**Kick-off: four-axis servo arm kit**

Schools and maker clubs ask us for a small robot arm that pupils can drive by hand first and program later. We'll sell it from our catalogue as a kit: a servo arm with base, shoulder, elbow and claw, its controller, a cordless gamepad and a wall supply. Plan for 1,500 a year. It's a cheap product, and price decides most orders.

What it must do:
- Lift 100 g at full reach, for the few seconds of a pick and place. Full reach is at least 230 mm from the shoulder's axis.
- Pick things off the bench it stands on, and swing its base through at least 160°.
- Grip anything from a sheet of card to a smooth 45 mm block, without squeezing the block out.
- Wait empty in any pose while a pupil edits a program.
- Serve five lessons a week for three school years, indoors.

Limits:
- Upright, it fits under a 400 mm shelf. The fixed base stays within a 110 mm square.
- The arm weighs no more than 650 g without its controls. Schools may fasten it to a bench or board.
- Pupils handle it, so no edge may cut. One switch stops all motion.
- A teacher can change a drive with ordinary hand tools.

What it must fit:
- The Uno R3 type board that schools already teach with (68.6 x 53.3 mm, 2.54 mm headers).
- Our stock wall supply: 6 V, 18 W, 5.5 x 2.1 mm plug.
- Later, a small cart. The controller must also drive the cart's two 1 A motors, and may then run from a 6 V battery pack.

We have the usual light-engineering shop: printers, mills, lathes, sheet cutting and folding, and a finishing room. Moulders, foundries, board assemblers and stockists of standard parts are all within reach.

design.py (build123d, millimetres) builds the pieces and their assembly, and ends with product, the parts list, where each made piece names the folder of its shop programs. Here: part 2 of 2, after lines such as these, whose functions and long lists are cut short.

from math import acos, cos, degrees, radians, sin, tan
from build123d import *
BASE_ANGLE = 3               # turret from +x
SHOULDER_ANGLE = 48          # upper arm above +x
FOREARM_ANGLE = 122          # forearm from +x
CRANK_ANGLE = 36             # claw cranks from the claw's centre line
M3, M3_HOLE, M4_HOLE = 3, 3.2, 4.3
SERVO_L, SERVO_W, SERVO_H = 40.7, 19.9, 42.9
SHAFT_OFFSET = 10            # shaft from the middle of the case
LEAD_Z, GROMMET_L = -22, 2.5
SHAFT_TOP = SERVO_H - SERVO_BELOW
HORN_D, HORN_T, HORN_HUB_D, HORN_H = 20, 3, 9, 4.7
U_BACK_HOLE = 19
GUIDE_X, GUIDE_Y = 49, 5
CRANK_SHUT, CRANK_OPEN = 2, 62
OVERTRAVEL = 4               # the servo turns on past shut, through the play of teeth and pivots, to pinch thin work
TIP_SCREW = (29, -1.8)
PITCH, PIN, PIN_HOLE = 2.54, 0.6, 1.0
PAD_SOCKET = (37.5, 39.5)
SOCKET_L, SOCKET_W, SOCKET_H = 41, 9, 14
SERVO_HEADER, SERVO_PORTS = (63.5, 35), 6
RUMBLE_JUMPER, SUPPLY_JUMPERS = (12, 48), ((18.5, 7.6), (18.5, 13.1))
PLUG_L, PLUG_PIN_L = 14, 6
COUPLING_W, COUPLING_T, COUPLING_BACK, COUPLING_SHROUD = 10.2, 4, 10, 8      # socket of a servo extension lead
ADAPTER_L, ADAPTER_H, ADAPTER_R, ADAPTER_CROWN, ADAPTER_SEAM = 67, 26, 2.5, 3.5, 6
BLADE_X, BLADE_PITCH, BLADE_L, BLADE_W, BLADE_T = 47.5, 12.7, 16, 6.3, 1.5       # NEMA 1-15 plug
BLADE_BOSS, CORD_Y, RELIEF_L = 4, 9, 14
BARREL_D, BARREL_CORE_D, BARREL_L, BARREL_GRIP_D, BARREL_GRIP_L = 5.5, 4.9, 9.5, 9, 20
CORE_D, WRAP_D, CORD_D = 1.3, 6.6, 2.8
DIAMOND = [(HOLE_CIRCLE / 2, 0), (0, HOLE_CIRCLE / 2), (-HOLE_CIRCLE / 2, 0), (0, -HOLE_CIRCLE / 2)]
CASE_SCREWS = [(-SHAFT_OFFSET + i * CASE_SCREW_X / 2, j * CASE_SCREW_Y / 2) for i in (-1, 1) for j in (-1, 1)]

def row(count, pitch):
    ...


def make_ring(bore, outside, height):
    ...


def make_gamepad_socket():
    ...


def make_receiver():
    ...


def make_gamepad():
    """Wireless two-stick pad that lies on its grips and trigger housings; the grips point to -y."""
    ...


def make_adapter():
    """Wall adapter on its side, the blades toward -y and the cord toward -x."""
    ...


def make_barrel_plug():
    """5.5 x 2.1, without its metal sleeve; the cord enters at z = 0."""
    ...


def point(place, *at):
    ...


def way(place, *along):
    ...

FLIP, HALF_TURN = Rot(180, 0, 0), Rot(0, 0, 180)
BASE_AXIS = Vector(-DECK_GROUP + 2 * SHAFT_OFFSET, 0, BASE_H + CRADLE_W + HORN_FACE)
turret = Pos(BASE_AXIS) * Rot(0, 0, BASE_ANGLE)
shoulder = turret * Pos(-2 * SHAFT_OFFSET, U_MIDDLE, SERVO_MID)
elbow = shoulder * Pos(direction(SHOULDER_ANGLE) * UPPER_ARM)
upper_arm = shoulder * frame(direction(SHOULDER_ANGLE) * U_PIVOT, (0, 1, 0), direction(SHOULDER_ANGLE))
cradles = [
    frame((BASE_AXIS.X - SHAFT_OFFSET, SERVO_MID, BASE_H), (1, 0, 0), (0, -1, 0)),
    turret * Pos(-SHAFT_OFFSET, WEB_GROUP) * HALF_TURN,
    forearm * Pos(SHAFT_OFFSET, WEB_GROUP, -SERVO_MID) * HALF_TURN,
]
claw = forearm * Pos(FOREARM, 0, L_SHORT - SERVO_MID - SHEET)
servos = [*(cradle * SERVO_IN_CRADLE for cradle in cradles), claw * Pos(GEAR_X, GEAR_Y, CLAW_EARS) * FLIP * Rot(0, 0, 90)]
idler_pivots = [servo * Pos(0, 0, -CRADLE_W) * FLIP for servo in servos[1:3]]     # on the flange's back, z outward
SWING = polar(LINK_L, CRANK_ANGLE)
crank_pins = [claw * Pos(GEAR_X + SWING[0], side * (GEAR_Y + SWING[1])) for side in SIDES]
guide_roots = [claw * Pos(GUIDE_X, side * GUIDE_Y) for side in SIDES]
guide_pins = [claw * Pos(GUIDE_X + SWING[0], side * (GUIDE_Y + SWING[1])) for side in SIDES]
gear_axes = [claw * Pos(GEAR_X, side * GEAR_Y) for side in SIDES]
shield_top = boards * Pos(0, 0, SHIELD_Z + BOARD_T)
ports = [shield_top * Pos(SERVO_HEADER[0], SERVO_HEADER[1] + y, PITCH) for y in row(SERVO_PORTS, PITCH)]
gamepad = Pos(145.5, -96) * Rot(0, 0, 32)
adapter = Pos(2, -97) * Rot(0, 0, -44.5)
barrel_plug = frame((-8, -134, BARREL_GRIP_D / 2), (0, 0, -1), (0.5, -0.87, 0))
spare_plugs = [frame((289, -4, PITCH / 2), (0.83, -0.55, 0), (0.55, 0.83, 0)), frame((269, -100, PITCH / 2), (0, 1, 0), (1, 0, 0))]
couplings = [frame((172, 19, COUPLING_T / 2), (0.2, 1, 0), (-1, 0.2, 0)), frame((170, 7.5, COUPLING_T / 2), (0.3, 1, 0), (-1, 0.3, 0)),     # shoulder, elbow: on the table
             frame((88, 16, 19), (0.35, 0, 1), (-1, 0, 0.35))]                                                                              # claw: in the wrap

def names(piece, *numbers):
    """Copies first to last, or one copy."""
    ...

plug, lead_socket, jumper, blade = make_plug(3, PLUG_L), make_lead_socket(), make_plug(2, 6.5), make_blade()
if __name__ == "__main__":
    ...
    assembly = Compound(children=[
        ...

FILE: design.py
        *[shield_top * Pos(*at, PITCH) * Rot(0, 0, 90) * jumper for at in SUPPLY_JUMPERS],  # Supply jumper
        shield_top * Pos(*PAD_SOCKET) * make_gamepad_socket(),  # Gamepad socket-1
        shield_top * Pos(*PAD_SOCKET, SOCKET_H) * make_receiver(),  # Receiver-1
        *[place * plug for place in ports],  # Lead plug
        *[place * Pos(0, 0, PLUG_L) * FLIP * plug for place in spare_plugs],  # Lead plug
        *[place * plug for place in couplings],  # Lead plug
        *[place * lead_socket for place in couplings],  # Extension socket
        gamepad * make_gamepad(),  # Gamepad-1
        adapter * make_adapter(),  # Adapter-1
        *[adapter * Pos(BLADE_X + x, -BLADE_BOSS, ADAPTER_H / 2) * blade for x in row(2, BLADE_PITCH)],  # Adapter blade
        barrel_plug * make_barrel_plug(),  # Barrel plug-1
        barrel_plug * Pos(0, 0, BARREL_GRIP_L) * make_ring(BARREL_CORE_D, BARREL_D, BARREL_L - 1.5),  # Barrel sleeve-1
    ])

    def put(copies, along, travel=20):
        return {"put": copies, "from": Vector(along), "travel": travel}

    def axis_of(place):
        return way(place, 0, 0, 1)

    def servo_unit(k):
        return [f"Servo case-{k}", f"Servo output-{k}", *names("Servo case screw", 4 * k - 3, 4 * k)]

    def servo_fixed(k):
        return [f"Servo case-{k}", *names("Servo case screw", 4 * k - 3, 4 * k)]

    def servo_turning(k):
        return [f"Servo output-{k}", f"Horn-{k}", f"Centre screw-{k}"]

    def fours(k, *pieces):
        return [name for piece in pieces for name in names(piece, 4 * k - 3, 4 * k)]

    def idler_pivot(k):
        return [f"{piece}-{k}" for piece in ("Pivot standoff", "Bearing inner ring", "Bearing screw", "Bearing nut")]

    def group(name, first, *steps):
        return {"group": name, "steps": [{"put": first}, *steps]}

    def fit_servo(k):
        """With its horn on, into the cradle's open side. Its ear screws are driven straight, before a U-bracket covers them."""
        shaft, lengthwise, open_side = axis_of(servos[k - 1]), way(servos[k - 1], 1, 0, 0), axis_of(cradles[k - 1])
        far, near = (4 * k - 3, 4 * k - 2), (4 * k - 1, 4 * k)
        return [group(f"servo {k}", servo_unit(k), put([f"Horn-{k}"], shaft)), put([f"@servo {k}"], open_side, 40), put(fours(k, "Ear screw"), shaft),
                {"put": names("Ear nut", *far), "path": [-6 * shaft, 30 * (open_side if k == 3 else -lengthwise)]}, {"put": names("Ear nut", *near), "path": [-6 * shaft, 25 * lengthwise]}]

    def clinch(k):
        """The standoff is pressed in from inside the bare cradle."""
        return {"put": [f"Pivot standoff-{k}"], "path": [-8 * axis_of(idler_pivots[k - 1]), 30 * axis_of(cradles[k])]}

    def bearing(k):
        return put([f"Bearing inner ring-{k}", f"Bearing outer ring-{k}"], axis_of(idler_pivots[k - 1]))

    def close_joint(k):
        """All from outside the U-bracket: the stud through the bearing, its lock nut while a key holds it, then the horn screws through the other leg."""
        out = axis_of(idler_pivots[k - 2])
        return [put([f"Bearing screw-{k - 1}"], out), put([f"Bearing nut-{k - 1}"], out), put(fours(k, "Horn screw"), -out), put([f"Centre screw-{k}"], -out)]

    def linkage(k, side):
        """One side of the claw. The screws go in first and stand on their heads as studs; each washer, spacer and plate drops over one."""
        crank, lower_link, name = f"{side.title()} crank-1", f"Guide link-{2 * k - 1}", lambda part: f"{side} {part}"
        hub = [put(["Pivot screw-7"], -above), put(["Spacer-3"], above)] if side == "idler" else []
        return [group(name("finger"), [f"Tip screw-{k}"], put([f"Finger plate-{2 * k - 1}"], above), put([f"Finger plate-{2 * k}"], above), put([f"Tip nut-{k}"], above)),
                group(name("crank"), [crank], put([f"Pivot screw-{k + 4}"], -above), *hub, put([f"Finger washer-{k}"], above), put(["@" + name("finger")], above),
                      put([f"Pivot washer-{k}"], above), put([f"Pivot nut-{k + 4}"], above)),
                group(name("linkage"), [lower_link], put(names("Pivot screw", 2 * k - 1, 2 * k), -above), put([f"Spacer-{k}", f"Finger washer-{k + 2}"], above), put(["@" + name("crank")], above))]

    def hinge(name, on, moves, at, axis, **more):
        return {"name": name, "type": "hinge", "on": on, "moves": moves, "at": at, "axis": axis, **more}

    def wire(d, finish, route):
        """A cable through (body, point), or (body, point, direction) where the direction is given."""
        spots = [Vector(step[1]) for step in route]
        slope = lambda k: (spots[min(k + 1, len(spots) - 1)] - spots[max(k - 1, 0)]).normalized()
        return {"d": d, "finish": finish, "through": [[step[0], spots[k], Vector(step[2]) if len(step) > 2 else slope(k)] for k, step in enumerate(route)]}

    def servo_lead(k, body, own_way, spread, joins_at, parts_at=None):
        """Three cores from a servo's grommet, side by side on their own way, along the wrap, to its port on the shield.
        Before the wrap's point parts_at, the servo's own lead ends in the socket of an extension."""
        servo, port, cores = servos[k - 1], ports[k - 1], []
        layer = (k - 2.5) * 0.9 * CORE_D
        for side, colour in ((-1, "#ff8420"), (0, "#e8401c"), (1, "#7a3c1e")):
            across = Vector(0, side * CORE_D, 0)
            start = (body, point(servo, SERVO_L / 2 - SHAFT_OFFSET + GROMMET_L, side * CORE_D, LEAD_Z), way(servo, 1, 0, 0))
            own = [(on, Vector(at) + side * CORE_D * Vector(spread)) for on, at in own_way]
            wrapped = [(on, Vector(at) + across + Vector(0.7 * layer, 0, 0.7 * layer)) for on, at in TRUNK]
            loop = [("base", point(port, x + side * CORE_D, y, z)) for x, y, z in (SLACK if parts_at else SHORT_WAY)]
            crest = ("base", point(port, 7 + side * PITCH, 0, PLUG_L + 7), way(port, -1, 0, 0))
            end = ("base", point(port, side * PITCH, 0, PLUG_L), (0, 0, -1))
            if parts_at:
                into, out_of = (("base", point(couplings[k - 2], side * PITCH, 0, z), -axis_of(couplings[k - 2])) for z in (PLUG_L, -COUPLING_BACK))
                routes = [[start, *own, *wrapped[joins_at:parts_at], into], [out_of, *wrapped[parts_at + 2:], *loop[parts_at == len(TRUNK) - 1:], crest, end]]
            else:
                routes = [[start, *own, *wrapped[joins_at:], *loop, crest, end]]
            cores += [wire(CORE_D, f"{colour} plastic", route) for route in routes]
        return cores

    def spare_lead(k, over_table):
        """Two cores from a spare port to a loose plug."""
        return [wire(CORE_D, f"{colour} plastic", [("base", point(ports[3 + k], side * PITCH, 0, PLUG_L), (0, 0, 1)), ("base", point(ports[3 + k], 7 + side * PITCH, 1, PLUG_L + 7), (1, 0.2, 0)),
                                                   *[("base", Vector(at) + Vector(0, 0, side * CORE_D)) for at in over_table],
                                                   ("base", point(spare_plugs[k - 1], side * PITCH, 0, 0), axis_of(spare_plugs[k - 1]))]) for side, colour in ((1, "black"), (0, "red"))]

    # The spiral wrap's way: behind the elbow, down the back of the upper arm, across to the shield.
    TRUNK = [("forearm", (50, -2, 183)), ("forearm", (56, -4, 165)), ("upper arm", (49, -2, 147)), ("upper arm", (32, 7, 130)), ("upper arm", (18, 13, 113)),
             ("turret", (14, 13, 97)), ("turret", (19, 13, 79)), ("base", (30, 14, 63)), ("base", (43, 16, 48)), ("base", (63, 20, 32)), ("base", (83, 22, 22)),
             ("base", (104, 22, 15)), ("base", (128, 17, 15)), ("base", (152, 7, 16))]
    SLACK = [(30, 22, -12), (58, 16, -17), (68, 1, -17), (52, -6, -15), (29, -2, 0), (16, 0, 16)]      # from each port: the loop that pays out as the arm swings away
    SHORT_WAY = [(34, 18, -10), (38, 3, -2), (20, 0, 16)]                                              # the base servo stands still and needs no loop
    WRAP_TIE = [(U_BACK_HOLE, 0, -3), (U_BACK_HOLE, 0, 3), (U_BACK_HOLE, -6, 5), (17, -16, 4), (17, -24, 2), (13, -28, 0), (9, -24, -2), (15, -15, -4), (U_BACK_HOLE, -6, -5), (U_BACK_HOLE, -1, -4)]
    CORD = [(-14, -76, 12), (-23, -80, 9), (-25, -91, 7), (-21, -107, 7), (-12, -126, 11), (1, -135, 8), (13, -142, 3), (17, -153, 2), (13, -164, 2), (2, -166, 2), (-8, -158, 2),
            (-12, -143, 2), (-17, -127, 2), (-31, -109, 2), (-42, -94, 2), (-45, -83, 2), (-40, -75, 2), (-31, -76, 2), (-26, -86, 2), (-23, -102, 2), (-17, -123, 6), (-17, -138, 4),
            (-19, -155, 2), (-16, -171, 2), (-6, -178, 2), (4, -175, 5), (9, -165, 9), (5, -151, 12), (-4, -133, 11), (-2, -115, 5), (-1, -97, 3), (-2, -81, 2), (-8, -72, 2),
            (-17, -73, 2), (-21, -83, 2), (-18, -102, 2), (-13, -122, 3)]
    TIE = [(-1, -128, 1), (-2, -129, 9), (-10, -130, 14), (-19, -130, 9), (-20, -129, 1)]
    wrap = wire(WRAP_D, "black plastic", TRUNK)        # in two lengths, open behind the shoulder

    X, Z = Vector(1, 0, 0), Vector(0, 0, 1)
    ahead, above = way(claw, 1, 0, 0), axis_of(claw)
    SERVO = "MG996R hobby servo, metal gears, 4.8 to 6 V, 2.5 A stall, 1.08 N m, 180 deg"
    BEARING = "flanged ball bearing F693ZZ 3 x 8 x 4"
    MAIN_BOARD = "Uno R3 microcontroller board, ATmega328P, 5 V"
    ADAPTER = "wall adapter 100-240 V to 6 V 3 A, constant-current limit, class II, with its own fuse and short-circuit protection, NEMA 1-15 blades"
    BARREL = "barrel plug 5.5 x 2.1, 5 A"
    BLACK = "black plastic"
    bracket = lambda folder: {"folder": folder, "material": "aluminium 5052-H32", "finish": "#1c1c1e anodised"}
    bright = lambda folder, material="aluminium 5052-H32": {"folder": folder, "material": material, "finish": "aluminium"}
    bought = lambda name, grams, finish=BLACK, material="ABS", **more: {"bought": name, "grams": grams, "finish": finish, "material": material, **more}
    tapped = lambda d, pitch, start, end, male=False: {"male": male, "d": d, "pitch": pitch, "from": start, "to": end}
    standard = {
        "ISO7045 M3x5": ["Horn screw"], "ISO7045 M3x6": ["Centre screw", "Crank screw", "Sole screw", "Claw servo screw"],
        "ISO7045 M3x8": ["Web screw", "Deck screw", "Arm screw", "Forearm screw", "Post screw"], "ISO7045 M3x10": ["Frame screw", "Tip screw"],
        "ISO4026 M3x12": ["Bearing screw"], "STANDOFF M3x3": ["Pivot standoff"],
        "ISO7045 M3x18": ["Pivot screw"], "ISO7045 M4x8": ["Ear screw"], "ISO4032 M4": ["Ear nut"], "ISO10511 M3": ["Pivot nut", "Bearing nut"], "ISO7089 M3": ["Post washer", "Finger washer", "Pivot washer"],
        "ISO4032 M3": ["Web nut", "Deck nut", "Arm nut", "Forearm nut", "Sole nut", "Frame nut", "Tip nut"],
    }
    dark = ("Horn screw", "Crank screw")
    main_board = [f"Main board{part}-1" for part in ("", " front sockets", " rear sockets", " USB socket", " jack")]
    headers = {"Header 8-1": "front", "Header 6-1": "front", "Header 8-2": "rear", "Header 10-1": "rear"}
    soldered = [*headers, "Servo header-1", "I2C socket-1", "I2C pins-1", "Serial pins-1", "Battery terminal-1", *names("Output terminal", 1, 2), "Power jack-1", *names("Jumper pins", 1, 3), "Gamepad socket-1"]
    jumpers = ["Rumble jumper-1", *names("Supply jumper", 1, 2)]
    extensions = list(zip(names("Lead plug", SERVO_PORTS + 3, SERVO_PORTS + 5), names("Extension socket", 1, 3)))

    product = {
        "name": "4-DOF servo robot arm kit",
        "yearly": 1500,
        "pieces": {
            "Base channel": bracket("base_channel"), "Cradle": bracket("cradle"), "U bracket": bracket("u_bracket"), "L bracket": bracket("l_bracket"),
            "Horn": bought("disc horn 25T, 20 mm, 4 x M3 on a 14 mm circle", 2.6, "#1c1c1e anodised", "aluminium 6061-T6", threads=[tapped(M3, 0.5, (x, y, 0), (x, y, HORN_T)) for x, y in DIAMOND]),
            "Claw foot": bright("claw_foot"), "Claw frame": bright("claw_frame"), "Drive crank": bright("drive_crank"), "Idler crank": bright("idler_crank"),
            "Guide link": bright("guide_link"), "Finger plate": bright("finger_plate"),
            "Servo post": bright("servo_post", "aluminium 6061-T6"), "Spacer": bright("spacer", "aluminium 6061-T6"),
            "Shield": {"folder": "shield", "material": "FR4", "finish": BLACK},
            "Servo case": bought(SERVO, 49, material="PA6-GF30", threads=[tapped(2, 0.4, (x, y, -2), (x, y, 3)) for x, y in CASE_SCREWS]),
            "Servo output": bought(SERVO, 4, "brass", "brass C360", threads=[tapped(M3, 0.5, (0, 0, SHAFT_TOP), (0, 0, SHAFT_TOP - 6.5))]),
            "Servo case screw": bought(SERVO, 0.5, "zinc steel", "steel", threads=[tapped(2, 0.4, (0, 0, -20), (0, 0, -26), male=True)]),
            "Bearing inner ring": bought(BEARING, 0.3, "steel", "bearing steel 100Cr6"), "Bearing outer ring": bought(BEARING, 0.7, "steel", "bearing steel 100Cr6"),
            **{piece: {"bought": size, "finish": "blackened steel" if piece in dark else "nickel"} for size, pieces in standard.items() for piece in pieces},
            "Main board": bought(MAIN_BOARD, 17, "#16235a plastic", "FR4"), "Main board front sockets": bought(MAIN_BOARD, 1.5), "Main board rear sockets": bought(MAIN_BOARD, 1.5),
            "Main board USB socket": bought(MAIN_BOARD, 3.5, "nickel", "steel"), "Main board jack": bought(MAIN_BOARD, 1.5),
            **{f"Header {n}": bought(f"stacking header 1 x {n}, 2.54 mm, 3 A", 0.1 * n) for n in (6, 8, 10)},
            "Servo header": bought("pin header 3 x 6, 2.54 mm, 3 A a pin", 1.2), "Jumper pins": bought("pin header 1 x 2, 2.54 mm, 3 A", 0.15),
            "I2C socket": bought("socket strip 1 x 4, 2.54 mm", 0.3), "I2C pins": bought("pin header 1 x 3, 2.54 mm", 0.2), "Serial pins": bought("pin header 1 x 4, 2.54 mm", 0.25),
            "Battery terminal": bought("screw terminal block 2 way, 5 mm, 16 A", 2.5, "#1e78dc plastic", "PA6"),
            "Output terminal": bought("screw terminal block 4 way, 3.5 mm, 10 A", 3, "#1e78dc plastic", "PA6"),
            "Power jack": bought("barrel socket 5.5 x 2.1, 5 A, with a break contact", 1.5),
            "Rumble jumper": bought("jumper cap 2.54 mm, 3 A", 0.1, "red plastic"), "Supply jumper": bought("jumper cap 2.54 mm, 3 A", 0.1, "yellow plastic"),
            "Gamepad socket": bought("nine-pin gamepad socket, upright", 5), "Receiver": bought("2.4 GHz gamepad receiver 3.3 V 20 mA, nine-pin", 14),
            "Lead plug": bought("servo plug 3 way, 2.54 mm, 3 A", 0.5), "Extension socket": bought("shrouded 3 way socket of a servo extension lead, 2.54 mm, 3 A", 0.8),
            "Gamepad": bought("wireless gamepad 2.4 GHz with two sticks and its own cells", 135),
            "Adapter": bought(ADAPTER, 72), "Adapter blade": bought(ADAPTER, 1.2, "nickel", "brass C260"),
            "Barrel plug": bought(BARREL, 3.5), "Barrel sleeve": bought(BARREL, 0.3, "nickel", "brass C260"),
        },
        "bodies": {
            "base": ["Base channel-1"],
            "turret": [*servo_turning(1), *fours(1, "Horn screw"), "Cradle-2", *servo_fixed(2), *fours(2, "Ear screw", "Ear nut"), *idler_pivot(1)],
            "upper arm": [*names("U bracket", 1, 2), *fours(1, "Arm screw", "Arm nut"), *servo_turning(2), *servo_turning(3), *names("Horn screw", 5, 12), *names("Bearing outer ring", 1, 2)],
            "forearm": ["Cradle-3", *servo_fixed(3), *fours(3, "Ear screw", "Ear nut"), *idler_pivot(2), "L bracket-1", "Claw frame-1", *servo_fixed(4),
                        *[name for piece in ("Forearm screw", "Forearm nut", "Claw foot", "Sole screw", "Sole nut", "Frame screw", "Frame nut") for name in names(piece, 1, 2)],
                        *fours(1, "Servo post", "Post screw", "Post washer", "Claw servo screw"), *names("Spacer", 1, 3)],
            "drive crank": ["Drive crank-1", *servo_turning(4), *names("Crank screw", 1, 2), "Pivot screw-5", "Finger washer-1", "Pivot washer-1", "Pivot nut-5"],
            "idler crank": ["Idler crank-1", *names("Pivot screw", 6, 7), "Finger washer-2", *names("Pivot washer", 2, 3), *names("Pivot nut", 6, 7)],
            "drive guide": ["Finger washer-3", *[name for piece in ("Guide link", "Pivot screw", "Pivot nut") for name in names(piece, 1, 2)]],
            "idler guide": ["Finger washer-4", *[name for piece in ("Guide link", "Pivot screw", "Pivot nut") for name in names(piece, 3, 4)]],
            "drive finger": [*names("Finger plate", 1, 2), "Tip screw-1", "Tip nut-1"],
            "idler finger": [*names("Finger plate", 3, 4), "Tip screw-2", "Tip nut-2"],
        },
        "joins": [
            *[[f"Bearing outer ring-{k}", f"U bracket-{k}", "press"] for k in (1, 2)],
            *[[f"Pivot standoff-{k}", f"Cradle-{k + 1}", "press"] for k in (1, 2)],
            *[[name, "Shield-1", "solder"] for name in soldered],
            # Headers, jumpers, leads and receiver are plugged in: sprung contacts hold them and they pull off by hand
            *[[name, f"Main board {edge} sockets-1", "press"] for name, edge in headers.items()],
            *[[cap, pins, "press"] for cap, pins in zip(jumpers, names("Jumper pins", 1, 3))],
            *[[name, "Servo header-1", "press"] for name in names("Lead plug", 1, SERVO_PORTS)],
            *[[own, socket, "press"] for own, socket in extensions],
            ["Receiver-1", "Gamepad socket-1", "press"],
            *[[name, main_board[0], "solder"] for name in main_board[1:]],
        ],
        "joints": [
            hinge("base", "base", "turret", BASE_AXIS, Z, range=[-90 - BASE_ANGLE, 90 - BASE_ANGLE]),
            hinge("shoulder", "turret", "upper arm", shoulder.position, way(turret, 0, -1, 0), range=[-SHOULDER_ANGLE, 180 - SHOULDER_ANGLE]),
            hinge("elbow", "upper arm", "forearm", elbow.position, way(turret, 0, -1, 0), range=[SHOULDER_ANGLE - FOREARM_ANGLE + bend for bend in (-60, 120)]),
            hinge("claw", "forearm", "drive crank", gear_axes[0].position, above, range=[CRANK_SHUT - OVERTRAVEL - CRANK_ANGLE, CRANK_OPEN - CRANK_ANGLE]),
            hinge("idler", "forearm", "idler crank", gear_axes[1].position, above),
            hinge("drive finger", "drive crank", "drive finger", crank_pins[0].position, above),
            hinge("idler finger", "idler crank", "idler finger", crank_pins[1].position, above),
            hinge("drive guide", "forearm", "drive guide", guide_roots[0].position, above),
            hinge("idler guide", "forearm", "idler guide", guide_roots[1].position, above),
        ],
        "loops": [{"between": [f"{side} guide", f"{side} finger"], "at": pin.position, "axis": above} for side, pin in zip(("drive", "idler"), guide_pins)],
        "couples": [{"follows": "idler", "drive": "claw", "ratio": -1, "between": ["Idler crank-1", "Drive crank-1"]}],
        "drives": [{"joint": joint, "by": [f"Servo case-{k}", f"Servo output-{k}"], "rated": 0.36, "peak": 1.08, "speed": 429, "brake": False}
                   for k, joint in enumerate(("base", "shoulder", "elbow", "claw"), 1)],
        "tools": [{"on": "Claw frame-1", "at": point(claw, GUIDE_X + SWING[0] + TIP_SCREW[0], 0, 0), "payload_kg": 0.1}],
        # Rails:  +6V   from one source at a time
        #               - the adapter, 3 A, in the shield's jack. With 100 g at full reach: shoulder 1.4 A, elbow 0.6, claw 0.5 (3.5 N a pad), controller 0.15.
        #                 Asked for more, it holds 3 A and the rail sags; the processor sees that on A4, eases the claw and slows the moves. It starts the
        #                 servos one by one. For full speed on all axes at once, or for the vehicle motors, take the pack.
        #               - a pack of four NiMH cells, or a 6 V bench supply, on the battery terminal: 12 A for seconds (four stalled servos 10, two motors 2),
        #                 through a fuse that holds 7 A. Two MOSFETs back to back block it when it is wired the wrong way round or a plug is in the jack.
        #               Each branch has a resettable fuse that trips at about 3.5 A or less: servo ports 1, 2, 3 and 4 to 6, motor driver, left terminal, rumble, step-up.
        #         VIN   7.8 V, 0.1 A, from a step-up converter that runs on a rail of 2.5 V or more; its diode keeps USB and the main board's jack off the rail
        #         +5V   main board's regulator, 0.1 A: processor and the motor driver's logic;  +3V3  main board, 50 mA: receiver
        # Servos: base, shoulder, elbow and claw on ports 1 to 4 (D9, D8, D7, D4), each by its own lead: brown minus, red +6V, orange pulse; up to 1.4 A working,
        #         2.5 A stalled, on 3 A pins and cores. Each has its driver and potentiometer inside. The two spare leads take +6V from ports 5 and 6.
        # Input:  gamepad by radio to the receiver, on D10 to D13. Two vehicle motors of 1 A go on the right terminal (TB6612).
        # Stop:   the kit has no brake or limit switch. A small slide switch at the shield's front edge cuts all drives, from either source
        "cables": [
            *servo_lead(1, "base", [("base", (15, 0, 40)), ("base", (22, 5, 47)), ("base", (26, 11, 56)), ("base", (34, 14, 54)), ("base", (48, 17, 39)), ("base", (66, 20, 25))], (0, 1, 0), 10),
            *servo_lead(2, "turret", [("turret", (-50, 10, 102)), ("turret", (-41, 9, 110)), ("turret", (-12, 8, 109)), ("turret", (6, 10, 106))], (0.5, 0.3, -0.8), 5, 13),
            *servo_lead(3, "forearm", [("forearm", (49, -11, 151)), ("upper arm", (46, -4, 143)), ("upper arm", (39, 3, 136))], (0, 1, 0), 3, 13),
            *servo_lead(4, "forearm", [("forearm", (30, 3, 244)), ("forearm", (31, 5, 230)), ("forearm", (35, 4, 215)), ("forearm", (42, 1, 199))], (-0.9, 0.4, 0), 0, 10),
            *[{**wrap, "through": wrap["through"][first:last]} for first, last in ((0, 6), (6, len(TRUNK) - 1))],
            wire(1.2, BLACK, [("upper arm", point(upper_arm, *at)) for at in WRAP_TIE]),      # a cable tie holds the wrap to the U-brackets' backs
            *spare_lead(1, [(172, -3, 29), (196, 11, 7), (218, 1, 3), (237, -12, 2), (256, -21, 2), (275, -18, 2)]),
            *spare_lead(2, [(172, -2, 31), (195, 9, 11), (217, 10, 10), (235, -2, 7), (245, -22, 5), (258, -42, 2), (257, -71, 2), (259, -93, 2)]),
            wire(CORD_D, "black rubber", [("base", point(adapter, -RELIEF_L, CORD_Y, ADAPTER_H / 2), way(adapter, -1, 0, 0)), *[("base", at) for at in CORD],
                                          ("base", barrel_plug.position, axis_of(barrel_plug))]),
            wire(1.5, "white plastic", [("base", at) for at in TIE]),
        ],
        "order": [
            {"put": ["Base channel-1"]}, put(["Base channel-2"], X), put(fours(1, "Web screw"), -X), put(fours(1, "Web nut"), X),
            put(["Cradle-1"], Z), put(fours(1, "Deck screw"), Z), put(fours(1, "Deck nut"), -Z, 8), *fit_servo(1),
            group("shoulder cradle", ["Cradle-2"], clinch(1)), put(["@shoulder cradle"], Z), put(fours(1, "Horn screw"), Z), put(["Centre screw-1"], Z), *fit_servo(2),
            group("upper arm", ["U bracket-1"], put(["U bracket-2"], axis_of(upper_arm)),
                  put(fours(1, "Arm screw"), axis_of(upper_arm)), put(fours(1, "Arm nut"), -axis_of(upper_arm)), bearing(1), bearing(2)),
            put(["@upper arm"], axis_of(upper_arm), 60), *close_joint(2),
            *linkage(1, "drive"), *linkage(2, "idler"),
            *[group(f"ear screw {k}", [f"Claw servo screw-{k}"], put([f"Post washer-{k}"], -above)) for k in range(1, 5)],
            # The posts stay finger-tight until the servo's boss sits in the frame's pilot; each linkage then comes up with its studs through the frame.
            group("claw", ["Claw frame-1"], put(fours(1, "Post screw"), -above), put(fours(1, "Servo post"), above), put(servo_unit(4), above),
                  *[put([f"@ear screw {k}"], above, 12) for k in range(1, 5)], put(["Horn-4"], -above), put(["Centre screw-4"], -above),
                  put(["@drive linkage"], -above, 25), put(names("Crank screw", 1, 2), -above), put(["Guide link-2"], above), put(names("Pivot nut", 1, 2), above, 10),
                  put(["@idler linkage"], -above, 25), put(["Guide link-4"], above), put(["Pivot washer-3"], above), put([*names("Pivot nut", 3, 4), "Pivot nut-7"], above, 10)),
            group("forearm", ["Cradle-3"], clinch(2), put(["L bracket-1"], -above), put(names("Forearm screw", 1, 2), above), put(names("Forearm nut", 1, 2), -above),
                  put(names("Claw foot", 1, 2), ahead), put(names("Sole screw", 1, 2), ahead), put(names("Sole nut", 1, 2), -ahead, 8), *fit_servo(3),
                  put(["@claw"], ahead), put(names("Frame screw", 1, 2), -above), put(names("Frame nut", 1, 2), above)),
            put(["@forearm"], axis_of(upper_arm), 50), *close_joint(3),
            put(main_board, Z),
            group("shield", ["Shield-1"], put(soldered, Z), put(jumpers, Z)),
            put(["@shield"], Z), put(["Receiver-1"], Z), *[put([name], Z) for name in names("Lead plug", 1, SERVO_PORTS + 2)],
            *[step for (own, socket), place in zip(extensions, couplings) for step in (put([socket], Z), put([own], axis_of(place), 10))],
            put(["Gamepad-1"], Z), put(["Adapter-1", *names("Adapter blade", 1, 2)], Z), put(["Barrel plug-1", "Barrel sleeve-1"], Z),
        ],
        "show": [
            {"move": {"base": 40, "shoulder": 90, "elbow": 25, "claw": CRANK_OPEN - CRANK_ANGLE}, "seconds": 1.4},
            {"move": {"claw": -20}, "seconds": 0.6},
            {"move": {"shoulder": 40, "elbow": -20}, "seconds": 0.8},
            {"move": {"base": -60}, "seconds": 1},
            {"move": {"shoulder": 90, "elbow": 25}, "seconds": 0.8},
            {"move": {"claw": CRANK_OPEN - CRANK_ANGLE}, "seconds": 0.5},
            {"move": {"base": 0, "shoulder": 0, "elbow": 0, "claw": 0}, "seconds": 1.2},
        ],
        # Folded as drawn the arm stands free; reaching out it tips. For work the user screws it down through the lower deck's four corner hub holes:
        # M5 screws with 15 mm washers slip in between the decks, and a straight driver reaches them through the hub holes above
        "stands": False,
        "mounted": names("Base channel", 1, 2),
        "beside": ["Gamepad-1", "Adapter-1", *names("Lead plug", SERVO_PORTS + 1, SERVO_PORTS + 2)],
        "spec": {"grams": 550, "volts": 6, "watts": 18},
    }
